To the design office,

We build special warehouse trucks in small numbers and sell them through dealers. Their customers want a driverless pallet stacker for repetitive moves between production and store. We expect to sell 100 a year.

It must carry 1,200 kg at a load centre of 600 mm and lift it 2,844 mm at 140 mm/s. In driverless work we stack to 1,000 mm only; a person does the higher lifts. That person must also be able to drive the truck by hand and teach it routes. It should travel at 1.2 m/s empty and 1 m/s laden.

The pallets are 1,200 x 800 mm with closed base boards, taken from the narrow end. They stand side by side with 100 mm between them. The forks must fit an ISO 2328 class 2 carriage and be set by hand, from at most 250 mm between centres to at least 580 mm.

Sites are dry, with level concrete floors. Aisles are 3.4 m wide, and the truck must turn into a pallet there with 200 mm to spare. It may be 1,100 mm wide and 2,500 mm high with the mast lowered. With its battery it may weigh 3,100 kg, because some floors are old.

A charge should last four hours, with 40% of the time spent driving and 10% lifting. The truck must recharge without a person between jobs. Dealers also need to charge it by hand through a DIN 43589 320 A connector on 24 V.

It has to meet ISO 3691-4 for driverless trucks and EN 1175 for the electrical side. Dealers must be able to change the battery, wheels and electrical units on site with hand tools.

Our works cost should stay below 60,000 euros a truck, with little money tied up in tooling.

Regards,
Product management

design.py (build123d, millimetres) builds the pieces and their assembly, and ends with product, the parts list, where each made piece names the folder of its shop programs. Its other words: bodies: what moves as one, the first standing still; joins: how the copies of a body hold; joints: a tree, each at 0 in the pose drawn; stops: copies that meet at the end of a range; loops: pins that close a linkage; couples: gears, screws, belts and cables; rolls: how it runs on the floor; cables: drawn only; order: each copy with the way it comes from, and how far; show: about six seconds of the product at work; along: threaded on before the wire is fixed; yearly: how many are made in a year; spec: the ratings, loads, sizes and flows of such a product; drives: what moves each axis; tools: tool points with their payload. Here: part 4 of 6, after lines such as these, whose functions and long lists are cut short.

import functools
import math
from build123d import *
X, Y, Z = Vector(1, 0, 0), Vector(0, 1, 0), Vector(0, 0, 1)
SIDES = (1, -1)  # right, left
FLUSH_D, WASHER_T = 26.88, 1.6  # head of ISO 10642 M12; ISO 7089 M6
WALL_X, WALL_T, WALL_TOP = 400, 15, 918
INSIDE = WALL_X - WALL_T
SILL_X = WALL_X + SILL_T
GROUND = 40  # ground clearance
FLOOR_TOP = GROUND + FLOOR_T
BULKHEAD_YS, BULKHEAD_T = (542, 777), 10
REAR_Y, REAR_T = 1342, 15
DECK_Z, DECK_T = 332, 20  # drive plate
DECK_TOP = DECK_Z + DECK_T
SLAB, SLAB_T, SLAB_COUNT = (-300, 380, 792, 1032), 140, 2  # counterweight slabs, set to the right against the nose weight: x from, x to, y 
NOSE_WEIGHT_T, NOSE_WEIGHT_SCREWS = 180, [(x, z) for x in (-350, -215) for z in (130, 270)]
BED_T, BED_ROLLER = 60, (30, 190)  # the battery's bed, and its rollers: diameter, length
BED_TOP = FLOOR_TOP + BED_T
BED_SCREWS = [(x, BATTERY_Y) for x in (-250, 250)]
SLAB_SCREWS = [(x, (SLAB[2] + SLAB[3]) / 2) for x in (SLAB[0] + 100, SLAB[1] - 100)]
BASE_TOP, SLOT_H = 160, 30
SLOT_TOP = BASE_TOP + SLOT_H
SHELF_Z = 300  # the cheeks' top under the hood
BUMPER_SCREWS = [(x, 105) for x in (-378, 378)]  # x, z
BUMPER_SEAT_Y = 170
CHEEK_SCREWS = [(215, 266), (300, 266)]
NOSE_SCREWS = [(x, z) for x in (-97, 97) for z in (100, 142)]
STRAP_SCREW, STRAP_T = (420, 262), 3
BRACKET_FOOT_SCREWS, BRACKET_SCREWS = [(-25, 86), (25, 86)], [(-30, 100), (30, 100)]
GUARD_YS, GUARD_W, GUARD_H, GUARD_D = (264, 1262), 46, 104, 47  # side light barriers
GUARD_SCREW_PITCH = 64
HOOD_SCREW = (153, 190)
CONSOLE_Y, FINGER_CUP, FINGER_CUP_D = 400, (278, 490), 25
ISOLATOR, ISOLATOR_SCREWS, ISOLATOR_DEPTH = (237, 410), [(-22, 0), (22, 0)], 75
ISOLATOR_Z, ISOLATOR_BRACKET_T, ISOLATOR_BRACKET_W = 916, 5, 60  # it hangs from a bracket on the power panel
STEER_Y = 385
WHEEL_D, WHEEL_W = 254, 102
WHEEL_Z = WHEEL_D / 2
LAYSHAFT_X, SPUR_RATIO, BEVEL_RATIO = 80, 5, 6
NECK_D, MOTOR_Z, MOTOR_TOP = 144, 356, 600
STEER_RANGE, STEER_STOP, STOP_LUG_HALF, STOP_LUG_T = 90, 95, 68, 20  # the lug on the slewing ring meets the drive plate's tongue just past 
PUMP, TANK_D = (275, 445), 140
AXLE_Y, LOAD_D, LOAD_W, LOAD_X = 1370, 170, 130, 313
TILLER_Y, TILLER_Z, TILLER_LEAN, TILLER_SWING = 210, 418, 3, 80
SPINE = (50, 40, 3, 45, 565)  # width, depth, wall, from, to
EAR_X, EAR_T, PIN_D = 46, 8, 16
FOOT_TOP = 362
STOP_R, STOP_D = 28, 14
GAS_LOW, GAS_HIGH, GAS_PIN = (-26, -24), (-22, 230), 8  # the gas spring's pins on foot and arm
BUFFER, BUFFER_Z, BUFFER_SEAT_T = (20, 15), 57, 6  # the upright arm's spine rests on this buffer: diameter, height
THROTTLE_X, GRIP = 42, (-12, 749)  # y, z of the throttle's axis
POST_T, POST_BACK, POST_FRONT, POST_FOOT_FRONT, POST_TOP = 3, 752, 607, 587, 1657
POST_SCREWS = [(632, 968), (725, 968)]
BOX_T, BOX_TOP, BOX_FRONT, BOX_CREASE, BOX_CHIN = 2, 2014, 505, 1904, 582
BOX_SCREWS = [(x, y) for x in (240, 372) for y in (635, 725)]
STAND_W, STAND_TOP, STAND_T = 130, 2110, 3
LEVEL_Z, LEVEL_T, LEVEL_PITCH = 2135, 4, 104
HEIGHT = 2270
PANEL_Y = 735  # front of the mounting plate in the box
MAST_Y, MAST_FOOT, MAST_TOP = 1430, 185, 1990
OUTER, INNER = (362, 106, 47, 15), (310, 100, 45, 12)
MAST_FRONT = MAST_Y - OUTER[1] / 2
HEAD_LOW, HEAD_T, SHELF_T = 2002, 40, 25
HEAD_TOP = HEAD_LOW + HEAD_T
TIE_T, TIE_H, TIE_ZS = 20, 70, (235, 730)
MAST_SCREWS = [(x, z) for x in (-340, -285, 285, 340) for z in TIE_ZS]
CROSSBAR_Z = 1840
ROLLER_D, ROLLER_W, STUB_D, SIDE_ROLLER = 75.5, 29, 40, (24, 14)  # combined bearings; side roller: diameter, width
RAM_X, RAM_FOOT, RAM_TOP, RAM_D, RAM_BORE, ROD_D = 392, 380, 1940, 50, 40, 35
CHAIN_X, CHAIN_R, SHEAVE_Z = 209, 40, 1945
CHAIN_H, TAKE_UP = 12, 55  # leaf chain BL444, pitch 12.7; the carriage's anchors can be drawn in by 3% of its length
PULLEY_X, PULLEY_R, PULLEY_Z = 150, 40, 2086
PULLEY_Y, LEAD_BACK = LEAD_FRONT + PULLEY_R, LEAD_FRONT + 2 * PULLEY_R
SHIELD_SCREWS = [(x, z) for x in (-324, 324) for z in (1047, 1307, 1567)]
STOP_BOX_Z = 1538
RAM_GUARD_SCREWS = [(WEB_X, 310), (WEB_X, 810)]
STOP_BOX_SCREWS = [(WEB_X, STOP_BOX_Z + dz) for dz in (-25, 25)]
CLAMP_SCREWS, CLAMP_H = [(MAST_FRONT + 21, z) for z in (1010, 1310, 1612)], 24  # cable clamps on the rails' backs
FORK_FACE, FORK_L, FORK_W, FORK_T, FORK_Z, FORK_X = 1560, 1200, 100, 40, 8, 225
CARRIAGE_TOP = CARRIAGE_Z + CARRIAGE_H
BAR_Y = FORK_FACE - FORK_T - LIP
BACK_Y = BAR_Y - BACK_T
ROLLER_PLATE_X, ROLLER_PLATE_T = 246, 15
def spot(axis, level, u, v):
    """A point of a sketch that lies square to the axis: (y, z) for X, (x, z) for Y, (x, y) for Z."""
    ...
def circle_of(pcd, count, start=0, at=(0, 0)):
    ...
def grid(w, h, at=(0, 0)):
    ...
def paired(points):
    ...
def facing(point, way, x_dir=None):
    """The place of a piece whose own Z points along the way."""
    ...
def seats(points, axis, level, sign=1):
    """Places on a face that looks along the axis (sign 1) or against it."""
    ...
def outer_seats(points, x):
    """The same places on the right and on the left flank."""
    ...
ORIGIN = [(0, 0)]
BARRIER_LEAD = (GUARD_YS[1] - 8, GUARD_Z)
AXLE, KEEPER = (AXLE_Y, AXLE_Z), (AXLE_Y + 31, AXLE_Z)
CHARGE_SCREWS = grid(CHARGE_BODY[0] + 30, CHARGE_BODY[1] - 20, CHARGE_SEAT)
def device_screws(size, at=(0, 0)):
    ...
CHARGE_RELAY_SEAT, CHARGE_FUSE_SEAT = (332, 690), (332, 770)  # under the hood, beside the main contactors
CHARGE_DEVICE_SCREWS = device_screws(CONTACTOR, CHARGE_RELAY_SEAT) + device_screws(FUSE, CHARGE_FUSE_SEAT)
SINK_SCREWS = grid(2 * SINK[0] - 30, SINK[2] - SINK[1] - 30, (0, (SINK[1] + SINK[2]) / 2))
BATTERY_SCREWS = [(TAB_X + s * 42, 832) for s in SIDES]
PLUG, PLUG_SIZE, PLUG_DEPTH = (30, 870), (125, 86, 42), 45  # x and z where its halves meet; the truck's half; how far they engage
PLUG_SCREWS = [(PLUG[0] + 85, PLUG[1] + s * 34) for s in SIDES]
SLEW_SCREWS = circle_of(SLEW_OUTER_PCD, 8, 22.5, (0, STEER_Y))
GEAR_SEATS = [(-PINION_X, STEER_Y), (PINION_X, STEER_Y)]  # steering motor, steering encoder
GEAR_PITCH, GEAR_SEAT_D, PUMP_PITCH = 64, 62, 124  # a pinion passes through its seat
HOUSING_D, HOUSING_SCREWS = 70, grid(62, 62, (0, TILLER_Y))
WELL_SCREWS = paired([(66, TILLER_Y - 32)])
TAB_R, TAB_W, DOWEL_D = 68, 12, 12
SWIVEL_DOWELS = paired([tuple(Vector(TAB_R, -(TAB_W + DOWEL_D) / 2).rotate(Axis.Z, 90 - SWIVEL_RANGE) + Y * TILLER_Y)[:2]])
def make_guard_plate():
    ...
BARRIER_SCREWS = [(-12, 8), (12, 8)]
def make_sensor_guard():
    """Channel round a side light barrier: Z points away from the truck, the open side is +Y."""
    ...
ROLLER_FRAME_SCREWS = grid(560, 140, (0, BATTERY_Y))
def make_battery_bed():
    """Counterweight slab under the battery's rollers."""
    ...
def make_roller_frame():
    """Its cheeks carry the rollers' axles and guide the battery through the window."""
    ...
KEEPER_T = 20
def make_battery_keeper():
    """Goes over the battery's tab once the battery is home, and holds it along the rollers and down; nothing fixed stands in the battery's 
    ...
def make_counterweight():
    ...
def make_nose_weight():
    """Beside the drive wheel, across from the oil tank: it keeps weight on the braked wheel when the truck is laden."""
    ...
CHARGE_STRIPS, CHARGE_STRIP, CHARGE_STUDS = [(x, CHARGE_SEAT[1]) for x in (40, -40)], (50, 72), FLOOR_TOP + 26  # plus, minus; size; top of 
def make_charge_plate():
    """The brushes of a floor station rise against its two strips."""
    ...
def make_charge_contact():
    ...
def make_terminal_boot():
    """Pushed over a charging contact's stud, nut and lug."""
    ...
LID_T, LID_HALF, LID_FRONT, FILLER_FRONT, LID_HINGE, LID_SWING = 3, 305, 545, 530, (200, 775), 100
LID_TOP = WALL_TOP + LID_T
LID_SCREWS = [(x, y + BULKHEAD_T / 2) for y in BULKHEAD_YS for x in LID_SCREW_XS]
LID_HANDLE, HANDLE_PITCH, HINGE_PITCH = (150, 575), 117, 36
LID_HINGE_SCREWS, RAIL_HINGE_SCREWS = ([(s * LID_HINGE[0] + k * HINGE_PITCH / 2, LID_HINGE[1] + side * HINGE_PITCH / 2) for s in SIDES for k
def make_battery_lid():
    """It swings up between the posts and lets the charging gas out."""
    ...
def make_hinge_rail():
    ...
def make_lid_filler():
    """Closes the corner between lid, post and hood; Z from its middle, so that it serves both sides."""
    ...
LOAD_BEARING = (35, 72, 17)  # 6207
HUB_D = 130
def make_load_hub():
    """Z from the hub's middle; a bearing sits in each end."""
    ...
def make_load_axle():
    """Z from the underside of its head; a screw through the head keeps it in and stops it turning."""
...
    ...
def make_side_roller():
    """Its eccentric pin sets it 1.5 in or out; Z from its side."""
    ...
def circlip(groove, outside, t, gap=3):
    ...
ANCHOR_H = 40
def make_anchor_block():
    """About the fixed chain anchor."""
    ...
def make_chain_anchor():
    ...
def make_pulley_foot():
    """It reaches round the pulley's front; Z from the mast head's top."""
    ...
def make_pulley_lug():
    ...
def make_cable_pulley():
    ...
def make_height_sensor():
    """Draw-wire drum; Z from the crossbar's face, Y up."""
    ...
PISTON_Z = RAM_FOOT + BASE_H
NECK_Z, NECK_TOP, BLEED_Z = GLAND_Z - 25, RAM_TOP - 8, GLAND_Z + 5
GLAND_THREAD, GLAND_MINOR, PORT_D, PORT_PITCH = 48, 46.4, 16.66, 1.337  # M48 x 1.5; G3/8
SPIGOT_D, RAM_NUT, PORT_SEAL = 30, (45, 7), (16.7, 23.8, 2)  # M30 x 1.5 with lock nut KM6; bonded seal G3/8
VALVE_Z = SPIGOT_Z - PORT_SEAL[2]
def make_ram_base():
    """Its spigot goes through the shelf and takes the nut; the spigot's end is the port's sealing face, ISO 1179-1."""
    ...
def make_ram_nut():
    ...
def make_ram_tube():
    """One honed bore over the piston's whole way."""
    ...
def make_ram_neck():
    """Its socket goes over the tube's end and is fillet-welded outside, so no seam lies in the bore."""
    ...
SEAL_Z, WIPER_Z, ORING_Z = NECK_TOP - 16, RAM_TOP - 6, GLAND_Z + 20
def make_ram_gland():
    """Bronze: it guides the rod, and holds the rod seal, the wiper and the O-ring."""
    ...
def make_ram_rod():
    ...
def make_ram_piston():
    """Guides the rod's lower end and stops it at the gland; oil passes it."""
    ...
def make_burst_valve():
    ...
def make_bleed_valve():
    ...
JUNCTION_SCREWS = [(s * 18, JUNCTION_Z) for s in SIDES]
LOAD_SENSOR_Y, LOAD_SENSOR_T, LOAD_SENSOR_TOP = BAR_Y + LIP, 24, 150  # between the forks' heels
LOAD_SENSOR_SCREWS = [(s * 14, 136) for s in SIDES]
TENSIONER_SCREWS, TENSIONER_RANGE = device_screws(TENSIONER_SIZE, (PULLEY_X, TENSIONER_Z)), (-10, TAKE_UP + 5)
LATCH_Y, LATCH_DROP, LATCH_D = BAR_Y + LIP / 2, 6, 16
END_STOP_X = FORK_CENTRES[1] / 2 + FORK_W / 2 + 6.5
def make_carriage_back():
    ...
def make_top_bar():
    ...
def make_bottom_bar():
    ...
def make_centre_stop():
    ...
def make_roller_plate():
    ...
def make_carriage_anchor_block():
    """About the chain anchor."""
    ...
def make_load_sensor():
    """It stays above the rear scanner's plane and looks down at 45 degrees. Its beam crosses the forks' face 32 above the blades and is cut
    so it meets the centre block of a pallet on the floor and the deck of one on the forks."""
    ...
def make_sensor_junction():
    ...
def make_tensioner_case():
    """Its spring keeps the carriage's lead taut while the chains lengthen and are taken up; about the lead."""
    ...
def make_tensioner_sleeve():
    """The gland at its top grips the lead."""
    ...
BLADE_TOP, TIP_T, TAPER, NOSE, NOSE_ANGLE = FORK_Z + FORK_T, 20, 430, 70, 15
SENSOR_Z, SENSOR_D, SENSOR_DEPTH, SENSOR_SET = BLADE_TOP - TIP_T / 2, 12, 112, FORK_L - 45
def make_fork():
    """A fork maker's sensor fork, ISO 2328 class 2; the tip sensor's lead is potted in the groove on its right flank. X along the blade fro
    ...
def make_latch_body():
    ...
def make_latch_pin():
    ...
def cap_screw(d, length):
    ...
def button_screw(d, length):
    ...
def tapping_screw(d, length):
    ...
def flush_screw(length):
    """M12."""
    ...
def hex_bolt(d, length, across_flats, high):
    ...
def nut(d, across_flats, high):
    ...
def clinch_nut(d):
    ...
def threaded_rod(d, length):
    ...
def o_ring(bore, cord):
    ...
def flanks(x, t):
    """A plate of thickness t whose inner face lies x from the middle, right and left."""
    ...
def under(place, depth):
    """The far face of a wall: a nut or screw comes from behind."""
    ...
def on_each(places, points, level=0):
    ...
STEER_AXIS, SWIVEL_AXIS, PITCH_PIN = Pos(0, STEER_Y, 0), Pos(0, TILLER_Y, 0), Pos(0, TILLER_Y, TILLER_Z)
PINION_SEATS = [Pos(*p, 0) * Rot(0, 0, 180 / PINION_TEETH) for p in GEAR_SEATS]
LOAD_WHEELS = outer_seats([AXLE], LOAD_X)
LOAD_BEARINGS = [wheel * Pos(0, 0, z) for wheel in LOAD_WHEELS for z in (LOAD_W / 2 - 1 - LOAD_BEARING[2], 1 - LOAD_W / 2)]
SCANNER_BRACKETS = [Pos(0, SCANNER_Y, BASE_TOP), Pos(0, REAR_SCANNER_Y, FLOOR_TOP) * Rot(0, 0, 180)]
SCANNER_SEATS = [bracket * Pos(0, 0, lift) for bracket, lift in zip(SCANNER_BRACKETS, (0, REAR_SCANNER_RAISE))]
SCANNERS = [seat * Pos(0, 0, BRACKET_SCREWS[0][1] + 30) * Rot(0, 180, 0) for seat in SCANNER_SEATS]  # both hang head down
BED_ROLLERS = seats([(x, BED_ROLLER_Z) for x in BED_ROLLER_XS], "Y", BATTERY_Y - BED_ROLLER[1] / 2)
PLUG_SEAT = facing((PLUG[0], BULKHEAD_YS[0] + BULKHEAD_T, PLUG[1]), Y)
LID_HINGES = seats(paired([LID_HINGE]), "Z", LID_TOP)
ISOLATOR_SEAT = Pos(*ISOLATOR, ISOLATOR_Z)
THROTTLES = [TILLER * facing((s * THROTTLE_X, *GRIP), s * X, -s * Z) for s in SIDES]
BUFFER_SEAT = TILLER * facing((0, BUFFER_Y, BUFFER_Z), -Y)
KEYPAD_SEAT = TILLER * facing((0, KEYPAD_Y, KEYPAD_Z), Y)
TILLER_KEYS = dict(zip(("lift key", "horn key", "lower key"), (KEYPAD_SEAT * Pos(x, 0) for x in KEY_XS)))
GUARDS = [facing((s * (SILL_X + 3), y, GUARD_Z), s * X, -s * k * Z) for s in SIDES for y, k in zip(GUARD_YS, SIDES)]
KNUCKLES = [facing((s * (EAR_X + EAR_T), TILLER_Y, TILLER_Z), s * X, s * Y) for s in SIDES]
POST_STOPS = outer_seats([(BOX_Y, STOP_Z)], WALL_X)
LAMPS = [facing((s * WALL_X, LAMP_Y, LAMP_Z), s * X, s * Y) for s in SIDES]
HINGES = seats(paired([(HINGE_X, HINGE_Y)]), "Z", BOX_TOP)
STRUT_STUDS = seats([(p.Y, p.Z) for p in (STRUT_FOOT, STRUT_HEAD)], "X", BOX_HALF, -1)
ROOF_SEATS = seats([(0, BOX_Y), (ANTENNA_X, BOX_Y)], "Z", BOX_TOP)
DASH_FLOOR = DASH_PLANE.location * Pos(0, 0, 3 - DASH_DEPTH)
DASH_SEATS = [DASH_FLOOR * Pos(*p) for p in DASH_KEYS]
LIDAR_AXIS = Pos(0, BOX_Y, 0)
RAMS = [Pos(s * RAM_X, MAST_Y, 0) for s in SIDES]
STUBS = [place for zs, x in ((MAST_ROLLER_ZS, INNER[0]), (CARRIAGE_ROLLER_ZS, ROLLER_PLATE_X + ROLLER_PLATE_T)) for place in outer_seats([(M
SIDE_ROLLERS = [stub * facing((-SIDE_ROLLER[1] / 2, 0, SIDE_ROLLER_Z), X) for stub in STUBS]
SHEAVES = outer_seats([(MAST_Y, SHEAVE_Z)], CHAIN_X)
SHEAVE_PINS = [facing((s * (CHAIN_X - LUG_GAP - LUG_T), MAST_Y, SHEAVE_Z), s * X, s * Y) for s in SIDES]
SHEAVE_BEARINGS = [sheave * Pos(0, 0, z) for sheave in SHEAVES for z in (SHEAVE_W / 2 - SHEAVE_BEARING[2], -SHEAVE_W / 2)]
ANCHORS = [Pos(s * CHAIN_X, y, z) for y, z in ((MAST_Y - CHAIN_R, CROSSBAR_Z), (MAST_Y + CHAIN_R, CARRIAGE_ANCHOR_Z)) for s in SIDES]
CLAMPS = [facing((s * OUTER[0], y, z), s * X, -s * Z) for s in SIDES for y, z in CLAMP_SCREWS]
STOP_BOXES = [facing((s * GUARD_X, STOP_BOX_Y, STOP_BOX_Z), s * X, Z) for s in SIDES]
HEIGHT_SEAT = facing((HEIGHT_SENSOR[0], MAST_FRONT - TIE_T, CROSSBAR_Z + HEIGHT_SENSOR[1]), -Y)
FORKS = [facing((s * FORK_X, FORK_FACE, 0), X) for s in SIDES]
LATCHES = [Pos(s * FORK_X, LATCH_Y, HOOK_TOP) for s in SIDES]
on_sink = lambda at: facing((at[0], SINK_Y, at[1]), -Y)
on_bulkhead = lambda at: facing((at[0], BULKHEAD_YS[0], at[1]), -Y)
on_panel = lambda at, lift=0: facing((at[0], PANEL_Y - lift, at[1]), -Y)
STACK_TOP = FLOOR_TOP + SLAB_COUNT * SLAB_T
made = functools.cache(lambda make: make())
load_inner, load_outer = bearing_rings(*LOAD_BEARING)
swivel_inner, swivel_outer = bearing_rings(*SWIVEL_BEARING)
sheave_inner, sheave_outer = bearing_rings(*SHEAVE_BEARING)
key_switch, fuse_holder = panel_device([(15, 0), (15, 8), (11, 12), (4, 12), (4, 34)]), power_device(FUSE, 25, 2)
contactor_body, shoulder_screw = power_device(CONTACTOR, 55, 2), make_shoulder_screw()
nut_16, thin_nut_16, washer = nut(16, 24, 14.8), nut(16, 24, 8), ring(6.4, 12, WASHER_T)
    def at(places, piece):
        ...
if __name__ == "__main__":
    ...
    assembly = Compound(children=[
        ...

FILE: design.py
        *at(flanks(SILL_X, 3), make_guard_plate()),  # Guard plate
        *at(outer_seats([BARRIER_LEAD], INSIDE), ring(4.4, 9.3, SILL_X + 6 - INSIDE)),  # Cable bush
        *at(GUARDS, make_sensor_guard()),  # Sensor guard
        *at(on_each(GUARDS, [(s * GUARD_SCREW_PITCH / 2, 0) for s in SIDES], 3), button_screw(6, 20)),  # Guard screw
        *at(GUARDS, make_light_barrier()),  # Light barrier
        *at(on_each(GUARDS, BARRIER_SCREWS, GUARD_D), button_screw(3, 10)),  # Barrier screw
        Pos() * make_battery_bed(),  # Battery bed-1
        *at(seats(BED_SCREWS, "Z", BED_TOP), flush_screw(80)),  # Bed screw
        Pos() * make_roller_frame(),  # Roller frame-1
        *at(BED_ROLLERS, ring(12.1, *BED_ROLLER, 1)),  # Bed roller
        *at(seats(ROLLER_FRAME_SCREWS, "Z", BED_TOP + 3), cap_screw(6, 16)),  # Roller frame screw
        Pos() * make_nose_weight(),  # Nose weight-1
        *at(seats(NOSE_WEIGHT_SCREWS, "Y", BULKHEAD_YS[0] + BULKHEAD_T), flush_screw(35)),  # Nose weight screw
        *at([Pos(0, 0, FLOOR_TOP + k * SLAB_T) for k in range(SLAB_COUNT)], make_counterweight()),  # Counterweight
        *at(seats(SLAB_SCREWS, "Z", STACK_TOP), cap_screw(16, 300)),  # Slab screw
        Pos() * make_battery(),  # Battery-1
        Pos() * make_battery_keeper(),  # Battery keeper-1
        *at(seats(BATTERY_SCREWS, "Y", BULKHEAD_YS[1] - KEEPER_T, -1), cap_screw(10, 30)),  # Battery screw
        PLUG_SEAT * make_battery_plug(),  # Battery plug-1
        PLUG_SEAT * make_plug_half(),  # Plug half-1
        *at(seats(PLUG_SCREWS, "Y", BULKHEAD_YS[0] + BULKHEAD_T + PLUG_SIZE[2]), cap_screw(6, 50)),  # Plug screw
        Pos() * make_charge_plate(),  # Charge plate-1
        *at([Pos(*p, 0) for p in CHARGE_STRIPS], make_charge_contact()),  # Charge contact
        *at([Pos(*p, 0) for p in CHARGE_STRIPS], make_terminal_boot()),  # Terminal boot
        *at(seats(CHARGE_SCREWS, "Z", FLOOR_TOP + 8), cap_screw(6, 20)),  # Charge plate screw
        on_bulkhead(CHARGE_RELAY_SEAT) * contactor_body,  # Charge relay-1
        on_bulkhead(CHARGE_FUSE_SEAT) * fuse_holder,  # Charge fuse-1
        *at(seats(CHARGE_DEVICE_SCREWS, "Y", BULKHEAD_YS[0] - 5, -1), cap_screw(5, 12)),  # Charge device screw
        Pos() * make_battery_lid(),  # Battery lid-1
        Pos() * make_hinge_rail(),  # Hinge rail-1
        *at([Pos(0, 0, WALL_TOP + LID_T / 2) * Rot(0, a, 0) for a in (0, 180)], make_lid_filler()),  # Lid filler
        *at(seats(LID_SCREWS, "Z", LID_TOP), button_screw(5, 12)),  # Lid screw
        *at(LID_HINGES, hinge_leaf(1, LID_SWING)),  # Rail leaf
        *at(LID_HINGES, hinge_leaf(-1)),  # Lid leaf
        *at(seats(LID_HINGE_SCREWS + RAIL_HINGE_SCREWS, "Z", WALL_TOP, -1), clinch_nut(4)),  # Lid nut
        *at(seats(LID_HINGE_SCREWS + RAIL_HINGE_SCREWS, "Z", LID_TOP + 5), button_screw(4, 10)),  # Lid hinge screw
        *at([Pos(*LID_HANDLE, LID_TOP), HANDLE_SEAT], make_handle()),  # Handle
        *at(on_each([under(Pos(*LID_HANDLE, WALL_TOP), 0), under(HANDLE_SEAT, BOX_T)], HANDLE_SCREWS), button_screw(5, 12)),  # Handle screw

        *at(LOAD_WHEELS, make_load_hub()),  # Load hub
        *at(LOAD_WHEELS, tyre(HUB_D + 0.1, LOAD_D, LOAD_W)),  # Load tyre
        *at(LOAD_BEARINGS, load_inner),  # Load bearing inner
        *at(LOAD_BEARINGS, load_outer),  # Load bearing outer
        *at([wheel * Pos(0, 0, z) for wheel in LOAD_WHEELS for z in (LOAD_W / 2 - 0.9, 0.9 - LOAD_W / 2 - AXLE_SPACER)], make_axle_spacer()),  # Axle spacer
        *at([wheel * Pos(0, 0, 1 + LOAD_BEARING[2] - LOAD_W / 2) for wheel in LOAD_WHEELS], make_bearing_sleeve()),  # Bearing sleeve
        *at(outer_seats([AXLE], WALL_X), make_load_axle()),  # Load axle
        *at(outer_seats([KEEPER], WALL_X + 5), cap_screw(6, 16)),  # Keeper screw

        Pos() * make_bumper_base(),  # Bumper base-1
        *at([Pos(0, 0, BASE_TOP), Pos(0, 0, SLOT_TOP) * Rot(0, 180, 0)], make_slot_riser()),  # Slot riser
        Pos() * make_bumper_cheek_right(),  # Bumper cheek right-1
        Pos() * make_bumper_cheek_left(),  # Bumper cheek left-1
        *at(seats(paired(CHEEK_SCREWS), "Z", SHELF_Z), cap_screw(12, 160)),  # Cheek screw
        *at(seats(BUMPER_SCREWS, "Y", BUMPER_SEAT_Y, -1), cap_screw(16, 140)),  # Bumper screw
        Pos(*STRAP_SCREW) * make_earthing_strap(),  # Earthing strap-1
        seats([STRAP_SCREW], "Z", GROUND - STRAP_T, -1)[0] * button_screw(6, 12),  # Strap screw-1
        Pos() * make_badge_plate(),  # Badge plate-1
        *at(BADGE_SEATS, button_screw(5, 16)),  # Badge screw
        Pos() * make_nose_plate(),  # Nose plate-1
        *at(seats(NOSE_SCREWS, "Y", 0, -1), button_screw(5, 12)),  # Nose screw
        *at(SCANNER_BRACKETS, make_scanner_bracket()),  # Scanner bracket
        *at(on_each(SCANNER_BRACKETS, BRACKET_FOOT_SCREWS, 4), cap_screw(6, 16)),  # Bracket screw
        *at(SCANNERS, make_scanner_body()),  # Scanner body
        *at([scanner * Pos(0, -8, 0) for scanner in SCANNERS], body_of([(35, 98), (42, 138), (43, 138), (43, 152)])),  # Scanner window
        *at([seat * place for seat in SCANNER_SEATS for place in seats(BRACKET_SCREWS, "Y", 57)], cap_screw(5, 12)),  # Scanner screw

        HOOD_PLANE.location * make_hood(),  # Hood-1
        *at(seats(paired([HOOD_SCREW]), "Z", SHELF_Z), make_hood_block()),  # Hood block
        *at(seats(paired([HOOD_SCREW]), "Z", SHELF_Z + 30 - WASHER_T), washer),  # Hood washer
        *at(seats(paired([HOOD_SCREW]), "Z", SHELF_Z + 30), cap_screw(6, 45)),  # Hood screw
        Pos() * make_crest_cover(),  # Crest cover-1
        profile_frame(4, y=CONSOLE_Y).location * make_hood_console(),  # Hood console-1
        *at([seat.offset(0.1).location for seat in FINGER_CUP_SEATS], make_finger_cup()),  # Finger cup
        DASH_PLANE.location * make_dash_right(),  # Dash right-1
        DASH_PLANE.location * make_dash_left(),  # Dash left-1
        DASH_FLOOR * Pos(*DISPLAY) * make_display(),  # Display-1
        DASH_FLOOR * Pos(*DISPLAY) * Pos(0, 8) * slab(58, 50, 6, 7.5),  # Display glass-1
        *at(on_each([under(DASH_FLOOR * Pos(*DISPLAY), 3)], DISPLAY_SCREWS), button_screw(3, 8)),  # Display screw
        *at([DASH_SEATS[0], KEY_SEATS[0]], key_switch),  # Key switch
        DASH_SEATS[1] * panel_device([(21, 0), (21, 10), (17, 14)]),  # Service socket-1
        KEY_SEATS[1] * panel_device([(14, 0), (14, 9), (11, 12)]),  # Reset button-1
        Pos() * make_isolator_bracket(),  # Isolator bracket-1
        *at(seats(ISOLATOR_BRACKET_SCREWS, "Y", SINK_Y - ISOLATOR_BRACKET_T, -1), cap_screw(5, 12)),  # Isolator bracket screw
        ISOLATOR_SEAT * make_isolator(),  # Isolator-1
        ISOLATOR_SEAT * Pos(0, 0, ISOLATOR_TOP) * body_of([(4, 0), (4, -10), (14, -10), (14, 2), (22, 4), (22, 14, 5), (8, 18)]),  # Isolator knob-1
        *at(on_each([ISOLATOR_SEAT], ISOLATOR_SCREWS, ISOLATOR_BRACKET_T), button_screw(5, 12)),  # Isolator screw

        STEER_AXIS * make_slewing_outer(),  # Slewing ring outer-1
        STEER_AXIS * make_slewing_inner(),  # Slewing ring inner-1
        *at(seats(SLEW_SCREWS, "Z", DECK_TOP), cap_screw(8, 40)),  # Slewing screw
        STEER_AXIS * make_ring_gear(),  # Ring gear-1
        *at(on_each([STEER_AXIS], [p for p in RING_SCREWS if p not in LUG_SCREWS], STOP_LUG_Z), cap_screw(8, 60)),  # Ring gear screw
        STEER_AXIS * make_stop_lug(),  # Stop lug-1
        *at(on_each([STEER_AXIS], LUG_SCREWS, STOP_LUG_Z + STOP_LUG_T), cap_screw(8, 80)),  # Stop lug screw
        STEER_AXIS * make_gearbox_case(),  # Gearbox case-1
        STEER_AXIS * make_gearbox_input(),  # Gearbox input-1
        STEER_AXIS * Pos(LAYSHAFT_X, 0, 0) * make_gearbox_layshaft(),  # Gearbox layshaft-1
        STEER_AXIS * make_gearbox_output(),  # Gearbox output-1
        STEER_AXIS * make_wheel_centre(),  # Wheel centre-1
        facing((0, STEER_Y, WHEEL_Z), X) * tyre(204, WHEEL_D, WHEEL_W),  # Drive tyre-1
        *at([STEER_AXIS * place for place in seats(WHEEL_SCREWS, "X", -4, -1)], cap_screw(12, 25)),  # Wheel screw
        STEER_AXIS * make_traction_stator(),  # Traction stator-1
        STEER_AXIS * make_traction_rotor(),  # Traction rotor-1
        *at(on_each([STEER_AXIS], MOTOR_SCREWS, MOTOR_Z + 12), cap_screw(6, 25)),  # Motor screw
        STEER_AXIS * make_brake_magnet(),  # Brake magnet-1
        STEER_AXIS * Pos(0, 0, BRAKE_HUB_Z) * make_brake_hub(),  # Brake hub-1
        STEER_AXIS * facing((0, SHAFT_D / 2 + 8, BRAKE_HUB_Z + HUB_SET_Z), Y) * threaded_rod(4, 8),  # Hub set screw-1
        STEER_AXIS * Pos(0, 0, BRAKE_HUB_Z) * make_brake_disc(),  # Brake disc-1
        *at(on_each([STEER_AXIS], BRAKE_SCREWS, BRAKE_TOP), cap_screw(6, 60)),  # Brake screw
        STEER_AXIS * make_traction_encoder(),  # Traction encoder-1
        STEER_AXIS * Pos(0, 0, ENCODER_HUB_Z) * make_encoder_hub(),  # Encoder hub-1
        *at(on_each([STEER_AXIS], ENCODER_SCREWS, BRAKE_TOP + 3), cap_screw(4, 12)),  # Encoder screw
        Pos(*GEAR_SEATS[0], 0) * make_steering_motor(),  # Steering motor-1
        PINION_SEATS[0] * made(make_keyed_shaft),  # Steering shaft-1
        Pos(*GEAR_SEATS[1], 0) * make_steering_encoder(),  # Steering encoder-1
        PINION_SEATS[1] * made(make_keyed_shaft),  # Encoder shaft-1
        *at(seats([p for c in GEAR_SEATS for p in grid(GEAR_PITCH, GEAR_PITCH, c)], "Z", DECK_TOP + 10), cap_screw(6, 25)),  # Flange screw
        *at(PINION_SEATS, make_pinion()),  # Pinion
        *at([seat * facing((0, SHAFT_D / 2 + 10, PINION_SET_Z), Y) for seat in PINION_SEATS], threaded_rod(6, 10)),  # Pinion set screw

        Pos(*PUMP, 0) * make_valve_block(),  # Valve block-1
        Pos(*PUMP, 0) * make_pump_motor(),  # Pump motor-1
        Pos(*PUMP, 0) * make_oil_tank(),  # Oil tank-1
        *at(seats(grid(PUMP_PITCH, PUMP_PITCH, PUMP), "Z", PUMP_TOP), cap_screw(8, 75)),  # Pump screw
        Pos() * make_heat_sink_plate(),  # Heat sink plate-1
        *at(seats(SINK_SCREWS, "Y", SINK_Y, -1), cap_screw(8, 16)),  # Sink screw
        *at(map(on_sink, CONTROLLER_SEATS), power_device(CONTROLLER, 50, 5)),  # Motor controller
        on_sink(STEER_SEAT) * power_device(STEER_CONTROLLER, 40, 5),  # Steering controller-1
        *at(map(on_sink, CONTACTOR_SEATS), contactor_body),  # Contactor
        on_sink(FUSE_SEATS[0]) * fuse_holder,  # Main fuse-1
        on_sink(FUSE_SEATS[1]) * fuse_holder,  # Steering fuse-1
        on_sink(FUSE_SEATS[2]) * fuse_holder,  # Control fuse-1
        *at(seats(SINK_DEVICE_SCREWS, "Y", SINK_Y - 5, -1), cap_screw(5, 12)),  # Device screw

        SWIVEL_AXIS * make_swivel_housing(),  # Swivel housing-1
        *at(seats(HOUSING_SCREWS, "Z", DECK_Z - 10, -1), cap_screw(6, 25)),  # Housing screw
        *at([SWIVEL_AXIS * Pos(0, 0, z) for z in SWIVEL_BEARING_ZS], swivel_inner),  # Swivel bearing inner
        *at([SWIVEL_AXIS * Pos(0, 0, z) for z in SWIVEL_BEARING_ZS], swivel_outer),  # Swivel bearing outer
        *at(seats(SWIVEL_DOWELS, "Z", FOOT_TOP - 24), pin(DOWEL_D, 24, 1.2)),  # Swivel dowel
        SWIVEL_AXIS * make_tiller_well(),  # Tiller well-1
        *at(seats(WELL_SCREWS, "Z", DECK_TOP + 1.6), button_screw(5, 12)),  # Well screw
        SWIVEL_AXIS * make_swivel_spindle(),  # Swivel spindle-1
        SWIVEL_AXIS * Pos(0, 0, CLIP_GROOVE - 1.55) * circlip(28.6, 37.5, 1.5),  # Spindle circlip-1
        SWIVEL_AXIS * make_swivel_sensor(),  # Swivel sensor-1
        *at(seats(circle_of(SENSOR_PCD, 2, 0, (0, TILLER_Y)), "Z", HOUSING_FOOT - 3, -1), cap_screw(3, 10)),  # Swivel sensor screw
        SWIVEL_AXIS * make_foot_disc(),  # Foot disc-1
        *at([PITCH_PIN * place for place in flanks(EAR_X, EAR_T)], make_foot_ear()),  # Foot ear
        *at([PITCH_PIN * place for place in flanks(LUG_X, CHEEK_T)], make_gas_lug()),  # Gas lug
        BUFFER_SEAT * make_buffer_seat(),  # Buffer seat-1
        BUFFER_SEAT * body_of([(3, -10), (3, 0), (BUFFER[0] / 2, 0), (BUFFER[0] / 2, BUFFER[1], 2)]),  # Tiller buffer-1
        PITCH_PIN * facing((0, *BRAKE_SWITCH), X) * make_brake_switch(),  # Brake switch-1
        PITCH_PIN * facing((LUG_X + CHEEK_T, *BRAKE_SWITCH), X) * nut(8, 13, 4),  # Brake switch nut-1
        PITCH_PIN * facing((0.2 - EAR_X - EAR_T, 0, 0), X) * make_pivot_pin(),  # Pivot pin-1
        PITCH_PIN * facing((0.2 - EAR_X - EAR_T, STOP_R, 0), X) * make_stop_pin(),  # Stop pin-1
        *at(KNUCKLES, make_knuckle_cap()),  # Knuckle cap
        *at(on_each(KNUCKLES, CAP_SCREWS, 9), cap_screw(4, 16)),  # Cap screw
        TILLER * make_arm_spine(),  # Arm spine-1
        TILLER * make_spine_pad(),  # Spine pad-1
        *at([TILLER * place for place in outer_seats([GAS_HIGH], LUG_X)], ring(GAS_PIN + 0.05, 12.03, 20)),  # Gas pin bush
        *at([TILLER * place for place in flanks(SPINE[0] / 2, CHEEK_T)], make_arm_cheek()),  # Arm cheek
        *at([TILLER * place for place in outer_seats(ORIGIN, SPINE[0] / 2 + CHEEK_T)], make_pivot_bush()),  # Pivot bush
        TILLER * make_arm_shroud_low(),  # Arm shroud low-1
        TILLER * make_arm_shroud_high(),  # Arm shroud high-1
        TILLER * make_tiller_head(),  # Tiller head-1
        *at([TILLER * place for place in seats([(0, z) for z in HEAD_SCREW_ZS], "Y", 1 - WASHER_T)], washer),  # Head washer
        *at([TILLER * place for place in seats([(0, z) for z in HEAD_SCREW_ZS], "Y", 1)], cap_screw(6, 16)),  # Head screw
        *at(THROTTLES, make_throttle_hub()),  # Throttle hub
        *at(THROTTLES, make_throttle()),  # Throttle
        *at([TILLER * place for place in seats(THROTTLE_SCREWS, "Y", GRIP[0] + 9)], cap_screw(3, 20)),  # Throttle screw
        TILLER * make_belly_switch(),  # Belly switch-1
        TILLER * make_belly_button(),  # Belly button-1
        KEYPAD_SEAT * make_keypad(),  # Keypad-1
        *at(TILLER_KEYS.values(), make_tiller_key()),  # Tiller key
        *at(on_each([KEYPAD_SEAT], KEYPAD_SCREWS, 3), tapping_screw(2.9, 9.5)),  # Keypad screw
        TILLER * seats([POD_SCREW], "Y", POD_SCREW_Y, -1)[0] * tapping_screw(2.9, 9.5),  # Pod screw-1
        TILLER * seats([BELLY_SCREW], "Y", BELLY_BACK + 11)[0] * cap_screw(4, 20),  # Belly screw-1
        facing(GAS_HEAD, GAS_FOOT - GAS_HEAD) * gas_tube(150),  # Gas spring tube-1
        facing(GAS_FOOT, GAS_HEAD - GAS_FOOT) * gas_rod(125),  # Gas spring rod-1
        facing(GAS_HEAD - X * 25, X) * pin(GAS_PIN, 50, 0.8),  # Gas top pin-1
        facing(GAS_FOOT - X * 10, X) * pin(GAS_PIN, 20, 0.8),  # Gas foot pin-1

        Pos() * make_post_right(),  # Post right-1
        Pos() * make_post_left(),  # Post left-1
        *at([Pos(0, POST_BACK - POST_T / 2, 0) * Rot(0, 0, a) for a in (0, 180)], make_post_back()),  # Post back
        *at(flanks(WALL_X - POST_T - FOOT_T, FOOT_T), make_post_foot()),  # Post foot
        *at([Pos(0, 0, POST_TOP - CAP_T / 2) * Rot(0, a, 0) for a in (0, 180)], make_post_cap()),  # Post cap
        *at([Pos(0, 0, WALL_TOP + BOX_T / 2) * Rot(0, a, 0) for a in (0, 180)], make_post_floor()),  # Post floor
        Pos() * post_seal(1),  # Post seal right-1
        Pos() * post_seal(-1),  # Post seal left-1
        *at([*COVER_RAILS, *map(across, COVER_RAILS)], make_cover_rail()),  # Cover rail
        *at([*COVER_TABS, *map(across, COVER_TABS)], make_cover_tab()),  # Cover tab
        *at([place for s in SIDES for place in seats(POST_SCREWS, "X", s * (WALL_X - POST_T - FOOT_T), -s)], cap_screw(10, 35)),  # Post screw

        Pos() * make_post_cover_right(),  # Post cover right-1
        Pos() * make_post_cover_left(),  # Post cover left-1
        *at([*POST_COVER_SEATS, *map(across, POST_COVER_SEATS)], button_screw(5, 10)),  # Post cover screw
        *at([*KNEE_SEATS, *map(across, KNEE_SEATS)], button_screw(5, 10)),  # Knee screw
        *at(POST_STOPS, panel_device([(30, 0), (30, 4), (20, 16)])),  # Stop collar
        *at(POST_STOPS, body_of([(14, 16), (14, 26), (20, 28), (20, 38, 5), (8, 42)])),  # Stop knob
        *at(LAMPS, make_side_lamp()),  # Side lamp
        *at(outer_seats(LAMP_SCREWS, WALL_X + 3), button_screw(4, 10)),  # Lamp screw
        *at([under(place, POST_T) for place in outer_seats(LAMP_SCREWS, WALL_X)], clinch_nut(4)),  # Lamp nut
        *at([under(place, t) for points, t in ((POST_TIE_SCREWS, POST_T), (BOX_TIE_SCREWS, BOX_T)) for place in outer_seats(points, WALL_X)], clinch_nut(4)),  # Tie nut
        *at([place for points in (POST_TIE_SCREWS, BOX_TIE_SCREWS) for place in outer_seats(points, WALL_X)], button_screw(4, 8)),  # Tie screw
        *at([*(under(p, POST_T) for p in (*POST_STOPS, *KEY_SEATS, *DASH_SEATS)), *(under(p, BOX_T) for p in ROOF_SEATS)], make_panel_nut()),  # Panel nut

        Pos() * make_box_shell(),  # Box shell-1
        *at(flanks(BOX_HALF, BOX_T), make_box_end()),  # Box end
        *at(seats(paired(BOX_SCREWS), "Z", POST_TOP + BOX_T), cap_screw(8, 12)),  # Box screw
        Pos() * make_door_shell(),  # Door shell-1
        Pos() * make_door_seal(),  # Door seal-1
        *at(flanks(BOX_HALF, BOX_T), make_door_end()),  # Door end
        *at(HINGES, hinge_leaf(1)),  # Box leaf
        *at(HINGES, hinge_leaf(-1)),  # Door leaf
        *at([*seats(BOX_HINGE_SCREWS + STAND_SCREWS, "Z", BOX_TOP - BOX_T, -1), *seats(LATCH_SCREWS[1:], "Z", POST_TOP + BOX_T)], clinch_nut(4)),  # Box nut
        *at([*seats(DOOR_HINGE_SCREWS, "Z", BOX_TOP - BOX_T, -1), *seats(LATCH_SCREWS[:1], "Z", POST_TOP + BOX_T)], clinch_nut(4)),  # Door nut
        *at(seats(NAME_SCREWS, "Y", BOX_FRONT + BOX_T), clinch_nut(3)),  # Name plate nut
        *at(STRUT_STUDS, make_strut_stud()),  # Strut stud
        *at([stud * Pos(0, 0, CLIP_Z + 0.05) for stud in STRUT_STUDS], circlip(6, 12, CLIP_T, 5.3)),  # Strut clip
        facing(STRUT_HEAD, STRUT_FOOT - STRUT_HEAD) * gas_tube(STRUT_TUBE),  # Strut tube-1
        facing(STRUT_FOOT, STRUT_HEAD - STRUT_FOOT) * gas_rod(STRUT_OPEN - STRUT_TUBE + 10),  # Strut rod-1
        *at(seats(DOOR_HINGE_SCREWS + BOX_HINGE_SCREWS, "Z", BOX_TOP + 5), button_screw(4, 10)),  # Hinge screw
        Pos() * make_door_latch(),  # Door latch-1
        *at(seats(LATCH_SCREWS, "Z", POST_TOP - 5, -1), button_screw(4, 10)),  # Latch screw
        Pos() * make_name_plate(),  # Name plate-1
        *at(seats(NAME_SCREWS, "Y", BOX_FRONT - 2, -1), button_screw(3, 6)),  # Name plate screw
        SCREEN_SEAT * make_screen_bezel(),  # Screen bezel-1
        SCREEN_SEAT * slab(218, 138, 4, 6),  # Screen glass-1
        *at(on_each([under(SCREEN_SEAT, BOX_T)], SCREEN_SCREWS), button_screw(4, 6)),  # Screen screw
        *at(seats(PANEL_SCREWS, "Y", POST_BACK, -1), ring(5, STANDOFF_D, POST_BACK - PANEL_Y - 3)),  # Panel standoff
        Pos() * make_mounting_plate(),  # Mounting plate-1
        *at(seats(PANEL_NUTS, "Y", PANEL_Y + 3), clinch_nut(5)),  # Mounting plate nut
        *at(seats(PANEL_SCREWS, "Y", PANEL_Y, -1), button_screw(5, 10)),  # Panel screw
        on_panel((0, DIN_Z)) * make_din_rail(),  # DIN rail-1
        *at(seats(DIN_SCREWS, "Y", PANEL_Y - 1, -1), button_screw(5, 8)),  # Rail screw
        on_panel((-175, DIN_Z)) * rail_module(115, 97, 115),  # Safety controller-1
        on_panel((-75, DIN_Z)) * rail_module(45, 100, 90),  # Network switch-1
        on_panel((RELAY_X, DIN_Z)) * rail_module(*RELAY),  # Safety relay-1
        on_panel((90, DIN_Z)) * rail_module(60, 110, 105),  # Converter-1
        on_panel((185, DIN_Z)) * rail_module(90, 70, 50),  # Terminal block-1
        on_panel(COMPUTER_SEAT) * make_computer(),  # Computer-1
        *at(seats(device_screws(COMPUTER, COMPUTER_SEAT), "Y", PANEL_Y - 5, -1), cap_screw(5, 12)),  # Computer screw
        *at(seats(grid(*BOARD_PITCH, BOARD_SEAT), "Y", PANEL_Y + 3, -1), ring(3, 4.2, BOARD_LIFT + 3)),  # Board standoff
        on_panel(BOARD_SEAT, BOARD_LIFT) * make_interface_board(),  # Interface board-1
        *at(on_each([on_panel(BOARD_SEAT, BOARD_LIFT)], grid(*BOARD_PITCH), BOARD_T), cap_screw(3, 8)),  # Board screw
        ROOF_SEATS[0] * panel_device([(24, 0), (24, 10), (22, 10), (22, 50, 12), (4, 54)], 20),  # Beacon-1
        ROOF_SEATS[1] * panel_device([(32, 0), (29, 88, 5), (22, 88)], 20),  # Antenna-1
        Pos(*GROMMET, BOX_TOP) * grommet(16, PANEL_HOLE, BOX_T),  # Grommet-1
        LIDAR_AXIS * make_lidar_stand(),  # Lidar stand-1
        *at(seats(STAND_SCREWS, "Z", BOX_TOP + STAND_T), button_screw(4, 8)),  # Stand screw
        *at([place for z in (LEVEL_Z - 4.7, STAND_TOP, STAND_TOP - STAND_T - 4.7) for place in on_each([LIDAR_AXIS], LEVEL_SCREWS, z)], nut(5, 8, 4.7)),  # Level nut
        LIDAR_AXIS * make_level_plate(),  # Level plate-1
        *at(on_each([LIDAR_AXIS], LEVEL_SCREWS, LIDAR_Z), hex_bolt(5, 40, 8, 3.5)),  # Level screw
        LIDAR_AXIS * make_lidar_body(),  # Lidar body-1
        LIDAR_AXIS * make_lidar_band(),  # Lidar band-1
        LIDAR_AXIS * body_of([(32, 2213), (32, HEIGHT - 7)]),  # Lidar head-1
        LIDAR_AXIS * body_of([(42, HEIGHT - 7), (42, HEIGHT - 3), (30, HEIGHT)]),  # Lidar cap-1
        *at(on_each([under(LIDAR_AXIS, -LEVEL_Z)], LIDAR_SCREWS), cap_screw(5, 12)),  # Lidar screw

        Pos() * make_outer_rail_right(),  # Outer rail right-1
        Pos() * make_outer_rail_left(),  # Outer rail left-1
        *at([Pos(0, 0, z) for z in TIE_ZS], make_mast_tie()),  # Mast tie
        Pos(0, 0, CROSSBAR_Z) * make_crossbar(),  # Crossbar-1
        Pos(0, MAST_FRONT, CROSSBAR_Z) * make_cable_saddle(),  # Cable saddle-1
        *at(seats([(x, CROSSBAR_Z) for x, _ in CABLE_SADDLE_SCREWS], "Y", MAST_FRONT - TIE_T, -1), cap_screw(4, 30)),  # Cable saddle screw
        facing((EARTH_BOLT[0], MAST_FRONT - TIE_T, CROSSBAR_Z + EARTH_BOLT[1]), -Y) * hex_bolt(8, 16, 13, 5.3),  # Earth bolt-1
        Pos(0, MAST_FRONT - TIE_T + 4, CROSSBAR_Z + TIE_H / 2) * make_lifting_eye(),  # Lifting eye-1
        *at([ram * Pos(0, 0, RAM_FOOT - SHELF_T / 2) * Rot(0, a, 0) for ram, a in zip(RAMS, (0, 180))], make_ram_shelf()),  # Ram shelf
        *at([ram * Pos(0, 0, SADDLE_Z) * Rot(0, a, 0) for ram, a in zip(RAMS, (0, 180))], make_ram_clamp()),  # Ram clamp
        *at(outer_seats([(MAST_Y + y, SADDLE_Z) for y, _ in SADDLE_SCREWS], RAM_X + SADDLE_SHOULDER), cap_screw(6, 60)),  # Ram clamp screw
        *at([Pos(s * (OUTER[0] + 20), MAST_FRONT + OUTER[1] - 5, 0) for s in SIDES], make_mast_horn()),  # Mast horn
        *at(seats(MAST_SCREWS, "Y", REAR_Y, -1), ring(17, 30, 3)),  # Mast washer
        *at(seats(MAST_SCREWS, "Y", REAR_Y - 3, -1), hex_bolt(16, 35, 24, 10)),  # Mast bolt
        *at(CLAMPS, make_cable_clamp()),  # Cable clamp
        *at([clamp * Pos(0, 0, CLAMP_H) for clamp in CLAMPS], cap_screw(5, 30)),  # Clamp screw
        Pos() * make_ram_guard_right(),  # Ram guard right-1
        Pos() * make_ram_guard_left(),  # Ram guard left-1
        *at(seats(paired(RAM_GUARD_SCREWS + STOP_BOX_SCREWS), "Y", MAST_FRONT - 3, -1), button_screw(6, 12)),  # Rail flange screw
        *at([Pos(0, 0, STOP_BOX_Z) * Rot(0, a, 0) for a in (0, 180)], make_stop_bracket()),  # Stop bracket
        *at(STOP_BOXES, make_stop_box()),  # Stop box
        *at([box * Pos(23, 0, 0) for box in STOP_BOXES], body_of([(9, 30), (9, 38), (15, 40), (15, 48, 4), (6, 51)])),  # Stop box knob
        *at(on_each([under(box, 3) for box in STOP_BOXES], [(s * STOP_BOX_PITCH / 2, 0) for s in SIDES]), button_screw(4, 10)),  # Stop box screw
        Pos() * make_mast_shield(),  # Mast shield-1
        *at(seats(SHIELD_SCREWS, "Y", MAST_FRONT - SHIELD_T, -1), button_screw(5, 12)),  # Shield screw
        HEIGHT_SEAT * make_height_sensor(),  # Height sensor-1
        HEIGHT_SEAT * body_of([(27, 34), (27, 60), (23, 64)]),  # Height encoder-1
        *at(seats([(x, CROSSBAR_Z + z) for x, z in HEIGHT_SCREWS], "Y", MAST_FRONT - TIE_T - 34, -1), cap_screw(5, 45)),  # Height sensor screw
        *at(ANCHORS[:2], make_anchor_block()),  # Anchor block
        *at(seats([(s * CHAIN_X + x, CROSSBAR_Z) for s in SIDES for x, _ in ANCHOR_SCREWS], "Y", MAST_FRONT - TIE_T, -1), cap_screw(10, 40)),  # Anchor block screw
        *at([*ANCHORS[:2], *(anchor * Pos(0, 0, TAKE_UP) for anchor in ANCHORS[2:])], make_chain_anchor()),  # Chain anchor
        *at([under(anchor, ANCHOR_H / 2) for anchor in ANCHORS], nut_16),  # Anchor nut
        *at([anchor * Pos(0, 0, ANCHOR_H / 2) for anchor in ANCHORS], thin_nut_16),  # Anchor lock nut

        *at(RAMS, make_ram_base()),  # Ram base
        *at(RAMS, make_ram_tube()),  # Ram tube
        *at(RAMS, make_ram_neck()),  # Ram neck
        *at(RAMS, make_ram_gland()),  # Ram gland
        *at([ram * Pos(0, 0, SEAL_Z) for ram in RAMS], ring(ROD_D - 0.8, 41, 6, 0.6)),  # Rod seal
        *at([ram * Pos(0, 0, WIPER_Z) for ram in RAMS], ring(ROD_D - 0.4, 41, 4, 0.6)),  # Rod wiper
        *at([ram * Pos(0, 0, ORING_Z) for ram in RAMS], o_ring(42, 2)),  # Gland O-ring
        *at(RAMS, make_ram_rod()),  # Ram rod
        *at([ram * Pos(0, 0, PISTON_Z) for ram in RAMS], make_ram_piston()),  # Ram piston
        *at([under(ram, -PISTON_Z - 14) for ram in RAMS], cap_screw(12, 35)),  # Piston screw
        *at([ram * Pos(0, 0, ROD_SEAT_Z) for ram in RAMS], ring(*ROD_WASHER)),  # Rod washer
        *at([ram * Pos(0, 0, HEAD_LOW) for ram in RAMS], shoulder_screw),  # Rod screw
        *at([ram * Pos(0, 0, RAM_FOOT - SHELF_T - RAM_NUT[1]) for ram in RAMS], make_ram_nut()),  # Ram nut
        *at([ram * Pos(0, 0, VALVE_Z) for ram in RAMS], ring(*PORT_SEAL)),  # Port seal
        *at([ram * Pos(0, 0, VALVE_Z) for ram in RAMS], make_burst_valve()),  # Burst valve
        *at([ram * facing((0, -NECK_R, BLEED_Z), -Y) for ram in RAMS], make_bleed_valve()),  # Bleed valve

        *at([Pos(0, MAST_Y, 0) * Rot(0, 0, a) * Pos(0, -MAST_Y, 0) for a in (0, 180)], make_inner_rail()),  # Inner rail
        Pos() * make_mast_head(),  # Mast head-1
        Pos() * make_inner_tie(),  # Inner tie-1
        *at([Pos(s * CHAIN_X, MAST_Y, SHEAVE_Z) * place for s in SIDES for place in flanks(LUG_GAP, LUG_T)], make_sheave_lug()),  # Sheave lug
        *at(STUBS, make_roller_stub()),  # Roller stub
        *at([stub * Pos(0, 0, STUB_SHOULDER) for stub in STUBS], ring(STUB_D + 0.06, ROLLER_D, ROLLER_W, 1)),  # Mast roller
        *at(SIDE_ROLLERS, make_side_roller()),  # Side roller
        *at(SHEAVES, make_sheave()),  # Sheave
        *at(SHEAVE_BEARINGS, sheave_inner),  # Sheave bearing inner
        *at(SHEAVE_BEARINGS, sheave_outer),  # Sheave bearing outer
        *at([sheave * Pos(0, 0, -SHEAVE_WEB / 2) for sheave in SHEAVES], ring(25.1, 33, SHEAVE_WEB)),  # Sheave spacer
        *at([sheave * Pos(0, 0, z) for sheave in SHEAVES for z in (SHEAVE_W / 2, SHIM_PLAY - LUG_GAP)], ring(25.1, 33, SHIM_T)),  # Sheave shim
        *at(SHEAVE_PINS, make_sheave_pin()),  # Sheave pin
        *at([under(place * Pos(*PIN_KEEPER), PIN_HEAD[1]) for place in SHEAVE_PINS], cap_screw(6, 12)),  # Sheave pin screw
        Pos(0, 0, HEAD_TOP) * make_pulley_foot(),  # Pulley foot-1
        *at(seats(PULLEY_FOOT_SCREWS, "Z", HEAD_TOP + PULLEY_FOOT_T), cap_screw(8, 20)),  # Pulley foot screw
        Pos(PULLEY_X + 10, PULLEY_Y, PULLEY_Z) * make_pulley_lug(),  # Pulley lug-1
        *at(seats(PULLEY_HOLES, "Z", HEAD_LOW), ring(GUIDE_BORE, GUIDE_D + 0.06, HEAD_T, 0.5)),  # Cable guide
        facing((PULLEY_X, PULLEY_Y, PULLEY_Z), X) * make_cable_pulley(),  # Cable pulley-1
        facing((PULLEY_X + 10, PULLEY_Y, PULLEY_Z), -X) * shoulder_screw,  # Pulley screw-1

        Pos() * make_carriage_back(),  # Carriage back-1
        Pos() * make_top_bar(),  # Top bar-1
        Pos() * make_bottom_bar(),  # Bottom bar-1
        Pos(0, LATCH_Y, 0) * make_centre_stop(),  # Centre stop-1
        *at(flanks(ROLLER_PLATE_X, ROLLER_PLATE_T), make_roller_plate()),  # Roller plate
        *at(ANCHORS[2:], make_carriage_anchor_block()),  # Carriage anchor block
        Pos() * make_load_sensor(),  # Load sensor-1
        *at(seats(LOAD_SENSOR_SCREWS, "Y", LOAD_SENSOR_Y + LOAD_SENSOR_T), cap_screw(4, 35)),  # Load sensor screw
        Pos() * make_sensor_junction(),  # Sensor junction-1
        *at(seats(JUNCTION_SCREWS, "Y", BAR_Y + 11), cap_screw(4, 20)),  # Junction screw
        Pos(PULLEY_X, LEAD_BACK, 0) * make_tensioner_case(),  # Tensioner case-1
        Pos(PULLEY_X, LEAD_BACK, 0) * make_tensioner_sleeve(),  # Tensioner sleeve-1
        *at(seats(TENSIONER_SCREWS, "Y", BACK_Y - 5, -1), cap_screw(5, 12)),  # Tensioner screw
        *at(seats(paired([(END_STOP_X, LATCH_Y)]), "Z", CARRIAGE_TOP), cap_screw(8, 16)),  # End stop screw
        *at(FORKS, make_fork()),  # Fork
        *at([place * facing((FORK_L - 62, SENSOR_Z, 0), X) for place in FORKS], pin(SENSOR_D, 60, 0.5)),  # Tip sensor
        *at([place * facing((SENSOR_SET, BLADE_TOP, 0), Y) for place in FORKS], threaded_rod(4, 4)),  # Tip set screw
        *at(LATCHES, make_latch_body()),  # Latch body
        *at(LATCHES, make_latch_pin()),  # Latch pin
    ])


# ---------------------------------------------------------------- the product

S355, S235, DC01, C45 = "structural steel S355", "mild steel S235", "steel DC01", "steel C45"
BLUE, GREY, BLACK = "#1b3fb0 paint", "#43484c paint", "#25282b paint"
MADE = {
    (S355, BLUE): ["Floor plate", "Frame wall", "Bulkhead", "Rear wall", "Axle plate", "Front plate", "Drive plate", "Cross tube", "Eye lug", "Sill", "Sill stub", "Hood rest"],
    (S235, BLUE): ["Corner pillar", "Side plate right", "Side plate left", "Bumper base"],
    ("cast iron", BLUE): ["Bumper cheek right", "Bumper cheek left"],
    (S235, BLACK): ["Battery bed", "Battery keeper", "Counterweight", "Nose weight", "Isolator bracket", "Slot riser", "Scanner bracket", "Level plate", "Arm spine", "Spine pad"],
    (DC01, GREY): ["Patch plate", "Low cover", "Guard plate", "Battery lid", "Hinge rail", "Lid filler", "Post floor", "Badge plate", "Nose plate", "Post right", "Post left", "Post back", "Post cover right", "Post cover left",
                   "Box shell", "Box end", "Door shell", "Door end", "Name plate", "Ram guard right", "Ram guard left"],
    (DC01, BLACK): ["Sensor guard", "Lidar stand", "Stop bracket"],
    (S235, GREY): ["Post foot", "Post cap", "Cover rail", "Cover tab", "Strut stud"],
    (S355, BLACK): ["Outer rail right", "Outer rail left", "Mast tie", "Crossbar", "Lifting eye", "Ram shelf", "Ram clamp", "Mast horn", "Anchor block", "Ram base", "Ram tube", "Ram neck",
                    "Inner rail", "Mast head", "Inner tie", "Sheave lug", "Pulley foot", "Pulley lug", "Stop lug", "Swivel spindle", "Foot disc", "Foot ear", "Gas lug", "Buffer seat", "Arm cheek",
                    "Carriage back", "Top bar", "Bottom bar", "Centre stop", "Roller plate", "Carriage anchor block"],
    ("alloy steel 42CrMo4", "blackened steel"): ["Ring gear", "Pinion", "Load axle", "Sheave pin", "Pivot pin", "Stop pin"],
    (C45, "blackened steel"): ["Load hub", "Axle spacer", "Bearing sleeve", "Sheave", "Swivel housing"],
    ("hardened shaft steel", "chrome"): ["Ram rod"],
    ("phosphor bronze", "bronze"): ["Ram gland", "Ram piston", "Pivot bush"],
    ("aluminium 5052-H32", "aluminium"): ["Heat sink plate", "Mounting plate"],
    ("ABS", "#54595d plastic"): ["Hood", "Crest cover"],
    ("PA12", "#54595d plastic"): ["Hood console"],
    ("PA12", "#141517 plastic"): ["Arm shroud low", "Arm shroud high", "Knuckle cap", "Tiller well", "Hood block"],
    ("PA12", "#33373b plastic"): ["Tiller head", "Dash right", "Dash left"],
    ("acetal (POM)", "black plastic"): ["Cable pulley"],
    ("PC", "clear"): ["Mast shield"],
    ("FR4", "green"): ["Interface board"],
}
STANDARD = {
    "ISO4762 M3x8": ["Board screw"], "ISO4762 M3x10": ["Swivel sensor screw"], "ISO4762 M3x20": ["Throttle screw"], "ISO4762 M4x12": ["Encoder screw"], "ISO4762 M4x16": ["Cap screw"], "ISO4762 M4x20": ["Junction screw", "Belly screw"],
    "ISO4762 M4x30": ["Cable saddle screw"], "ISO4762 M4x35": ["Load sensor screw"], "ISO4762 M6x12": ["Sheave pin screw"],
    "ISO4762 M5x12": ["Scanner screw", "Device screw", "Lidar screw", "Computer screw", "Charge device screw", "Isolator bracket screw", "Tensioner screw"], "ISO4017 M5x40": ["Level screw"], "ISO4032 M5": ["Level nut"], "ISO4762 M5x45": ["Height sensor screw"],
    "ISO4762 M6x16": ["Keeper screw", "Bracket screw", "Head screw", "Roller frame screw"], "ISO4762 M6x20": ["Charge plate screw"], "ISO4762 M6x25": ["Motor screw", "Flange screw", "Housing screw"], "ISO4762 M6x50": ["Plug screw"],
    "ISO4762 M6x45": ["Hood screw"], "ISO4762 M6x60": ["Brake screw", "Ram clamp screw"], "ISO4762 M8x12": ["Box screw"], "ISO4762 M8x16": ["Sink screw", "End stop screw"], "ISO4762 M8x20": ["Pulley foot screw"], "ISO4762 M8x40": ["Slewing screw"],
    "ISO4762 M8x60": ["Ring gear screw"], "ISO4762 M8x75": ["Pump screw"], "ISO4762 M8x80": ["Stop lug screw"], "ISO4762 M10x30": ["Battery screw"], "ISO4762 M10x35": ["Post screw"], "ISO4762 M10x40": ["Anchor block screw"],
    "ISO4762 M12x25": ["Wheel screw"], "ISO10642 M12x35": ["Nose weight screw"], "ISO4762 M12x35": ["Piston screw"], "ISO10642 M12x60": ["Side plate screw"], "ISO4762 M12x160": ["Cheek screw"],
    "ISO10642 M12x80": ["Bed screw"], "ISO4762 M16x140": ["Bumper screw"], "ISO4017 M16x35": ["Mast bolt"], "ISO4017 M8x16": ["Earth bolt"], "ISO4026 M6x10": ["Pinion set screw"], "ISO4026 M4x4": ["Tip set screw"], "ISO4026 M4x8": ["Hub set screw"],
    "ISO7380 M3x6": ["Name plate screw"], "ISO7380 M3x8": ["Display screw"], "ISO7380 M3x10": ["Barrier screw"], "ISO7380 M4x6": ["Screen screw"], "ISO7380 M4x8": ["Stand screw", "Tie screw"],
    "ISO7380 M4x10": ["Lamp screw", "Hinge screw", "Lid hinge screw", "Latch screw", "Stop box screw"], "ISO7380 M5x8": ["Rail screw"], "ISO7380 M5x10": ["Post cover screw", "Knee screw", "Panel screw"],
    "ISO7380 M5x12": ["Patch screw", "Lid screw", "Handle screw", "Nose screw", "Well screw", "Shield screw", "Isolator screw"], "ISO7380 M5x16": ["Badge screw"],
    "ISO7380 M6x12": ["Rail flange screw", "Strap screw"], "ISO7380 M6x16": ["Low cover screw"], "ISO7380 M6x20": ["Guard screw"],
    "ISO7089 M6": ["Hood washer", "Head washer"], "ISO7089 M16": ["Mast washer"], "ISO4762 M5x30": ["Clamp screw"], "ISO4762 M16x300": ["Slab screw"], "ISO4032 M16": ["Anchor nut"], "ISO4035 M16": ["Anchor lock nut"],
    "TAPPING 2.9x9.5": ["Keypad screw", "Pod screw"], "ISO2338 16x32": ["Mast pin"], "ISO2338 12x24": ["Swivel dowel"], "ISO2338 8x50": ["Gas top pin"], "ISO2338 8x20": ["Gas foot pin"], "ISO4035 M8x1": ["Brake switch nut"],
    "CLINCH M3": ["Name plate nut"], "CLINCH M4": ["Lamp nut", "Tie nut", "Box nut", "Door nut", "Lid nut"], "CLINCH M5": ["Mounting plate nut"], "DIN6799 6": ["Strut clip"], "STANDOFF M5x14": ["Panel standoff"], "STANDOFF M3x12": ["Board standoff"],
    "BEARING 6205": ["Sheave bearing inner", "Sheave bearing outer"], "ORING 42x2": ["Gland O-ring"],
}
PITCH = {3: 0.5, 4: 0.7, 5: 0.8, 6: 1, 8: 1.25, 10: 1.5, 12: 1.75, 14: 2, 16: 2, 22: 1.5, SPIGOT_D: 1.5, GLAND_THREAD: 1.5, PORT_D: PORT_PITCH}


def threads(points, d, axis, start, end, male=False):
    return [{"male": male, "d": d, "pitch": PITCH[d], "from": list(spot(axis, start, *p)), "to": list(spot(axis, end, *p))} for p in points]


def unit(name, finish, grams, tapped=None, **more):
    return {"bought": name, "finish": finish, "grams": grams, **({"threads": tapped} if tapped else {}), **more}


BARREL = threads(ORIGIN, 22, "Z", 0, -20, True)
GEARBOX, MOTOR = "spur and bevel wheel gearbox 30:1, wheel load 15 kN", "AC traction motor 24 V 1.5 kW 2700 rpm with sensor bearing"
BRAKE, WHEEL, SLEWING = "spring-applied brake 24 V 25 W 16 Nm", "polyurethane drive wheel 254 x 102, wheel load 15 kN", "sealed slewing ball bearing 144 x 232, wheel load 15 kN"
GEARMOTOR, ANGLE = "steering motor 24 V 300 W with Hall sensors and planetary gear 64:1", "two-channel multi-turn absolute encoder CANopen with bearing flange"
SAFE_ENCODER, TENSIONER = "safety encoder 24 V, keyed hollow shaft 14", "spring cable tensioner for 8 mm, 20 to 45 N, stroke 70"
POWER_PACK = "hydraulic power pack 24 V 3 kW, gear pump 3.4 ml, relief 18 MPa, lowering and blocking valve 24 V 20 W"
SCANNER, LIDAR = "safety laser scanner 270 degrees 24 V 6 W", "2D navigation lidar 360 degrees 24 V 10 W"
STOP, STOP_BOX, ISOLATING = "emergency stop button 22 mm, two contacts", "emergency stop box, two contacts", "emergency battery isolator 24 V 400 A"
TOUCH, GAUGE, DRAW_WIRE = "touch panel 10 inch 24 V 12 W", "truck display CAN 24 V 2 W", "draw-wire encoder 2 m CANopen 24 V"
GAS, STRUT, PLUNGER = "gas spring 8/19, 600 N, stroke 60, extension oil-damped to 0.05 m/s", "gas spring 8/19, 250 N, stroke 120", "spring index plunger M16, pin 8, stroke 8"
LOAD_BALL, SWIVEL_BALL, DOOR_HINGE = "ball bearing 6207-2RS", "ball bearing 6006-2RS", "surface hinge 54 x 54"
CONNECTOR, CHARGING, ROLLER_BED = "battery connector DIN 43589 320 A with handle", "charging contact plate, two poles, 24 V 100 A", "battery roller bed 760 x 220, six rollers 30, 600 kg"
LID_STAY, COMBINED = "torque hinge 54 x 54, 3 Nm, stop at 100 degrees", "combined mast bearing 75.5 x 29, weld-on hub, adjustable side roller"
BUTTERFLY, BELLY, KEYS = "butterfly throttle, Hall sensor 5 V, spring-centred", "belly reverse switch 24 V with tiller CAN card", "tiller keypad 24 V: lift, horn, lower"
SHOULDER_SCREW = unit("shoulder screw ISO 7379 12 x 20 M10", "blackened steel", 40, threads(ORIGIN, 10, "Z", 0, -10, True))
YELLOW, RED, ORANGE, DARK = "#f2b400 plastic", "#d81e1e plastic", "#f2512a plastic", "black plastic"
BOUGHT = {
    "Battery": unit("lead-acid traction battery 24 V 375 Ah in steel tray", "#6d757b paint", 330000),
    "Battery plug": unit(CONNECTOR, DARK, 650), "Plug half": unit(CONNECTOR, DARK, 700),
    "Roller frame": unit(ROLLER_BED, "zinc steel", 6400), "Bed roller": unit(ROLLER_BED, "zinc steel", 800),
    "Charge plate": unit(CHARGING, DARK, 450), "Charge contact": unit(CHARGING, "copper", 130, material="copper"),
    "Terminal boot": unit("insulating terminal boot M12, for 25 mm2", "black rubber", 12, material="rubber EPDM"),
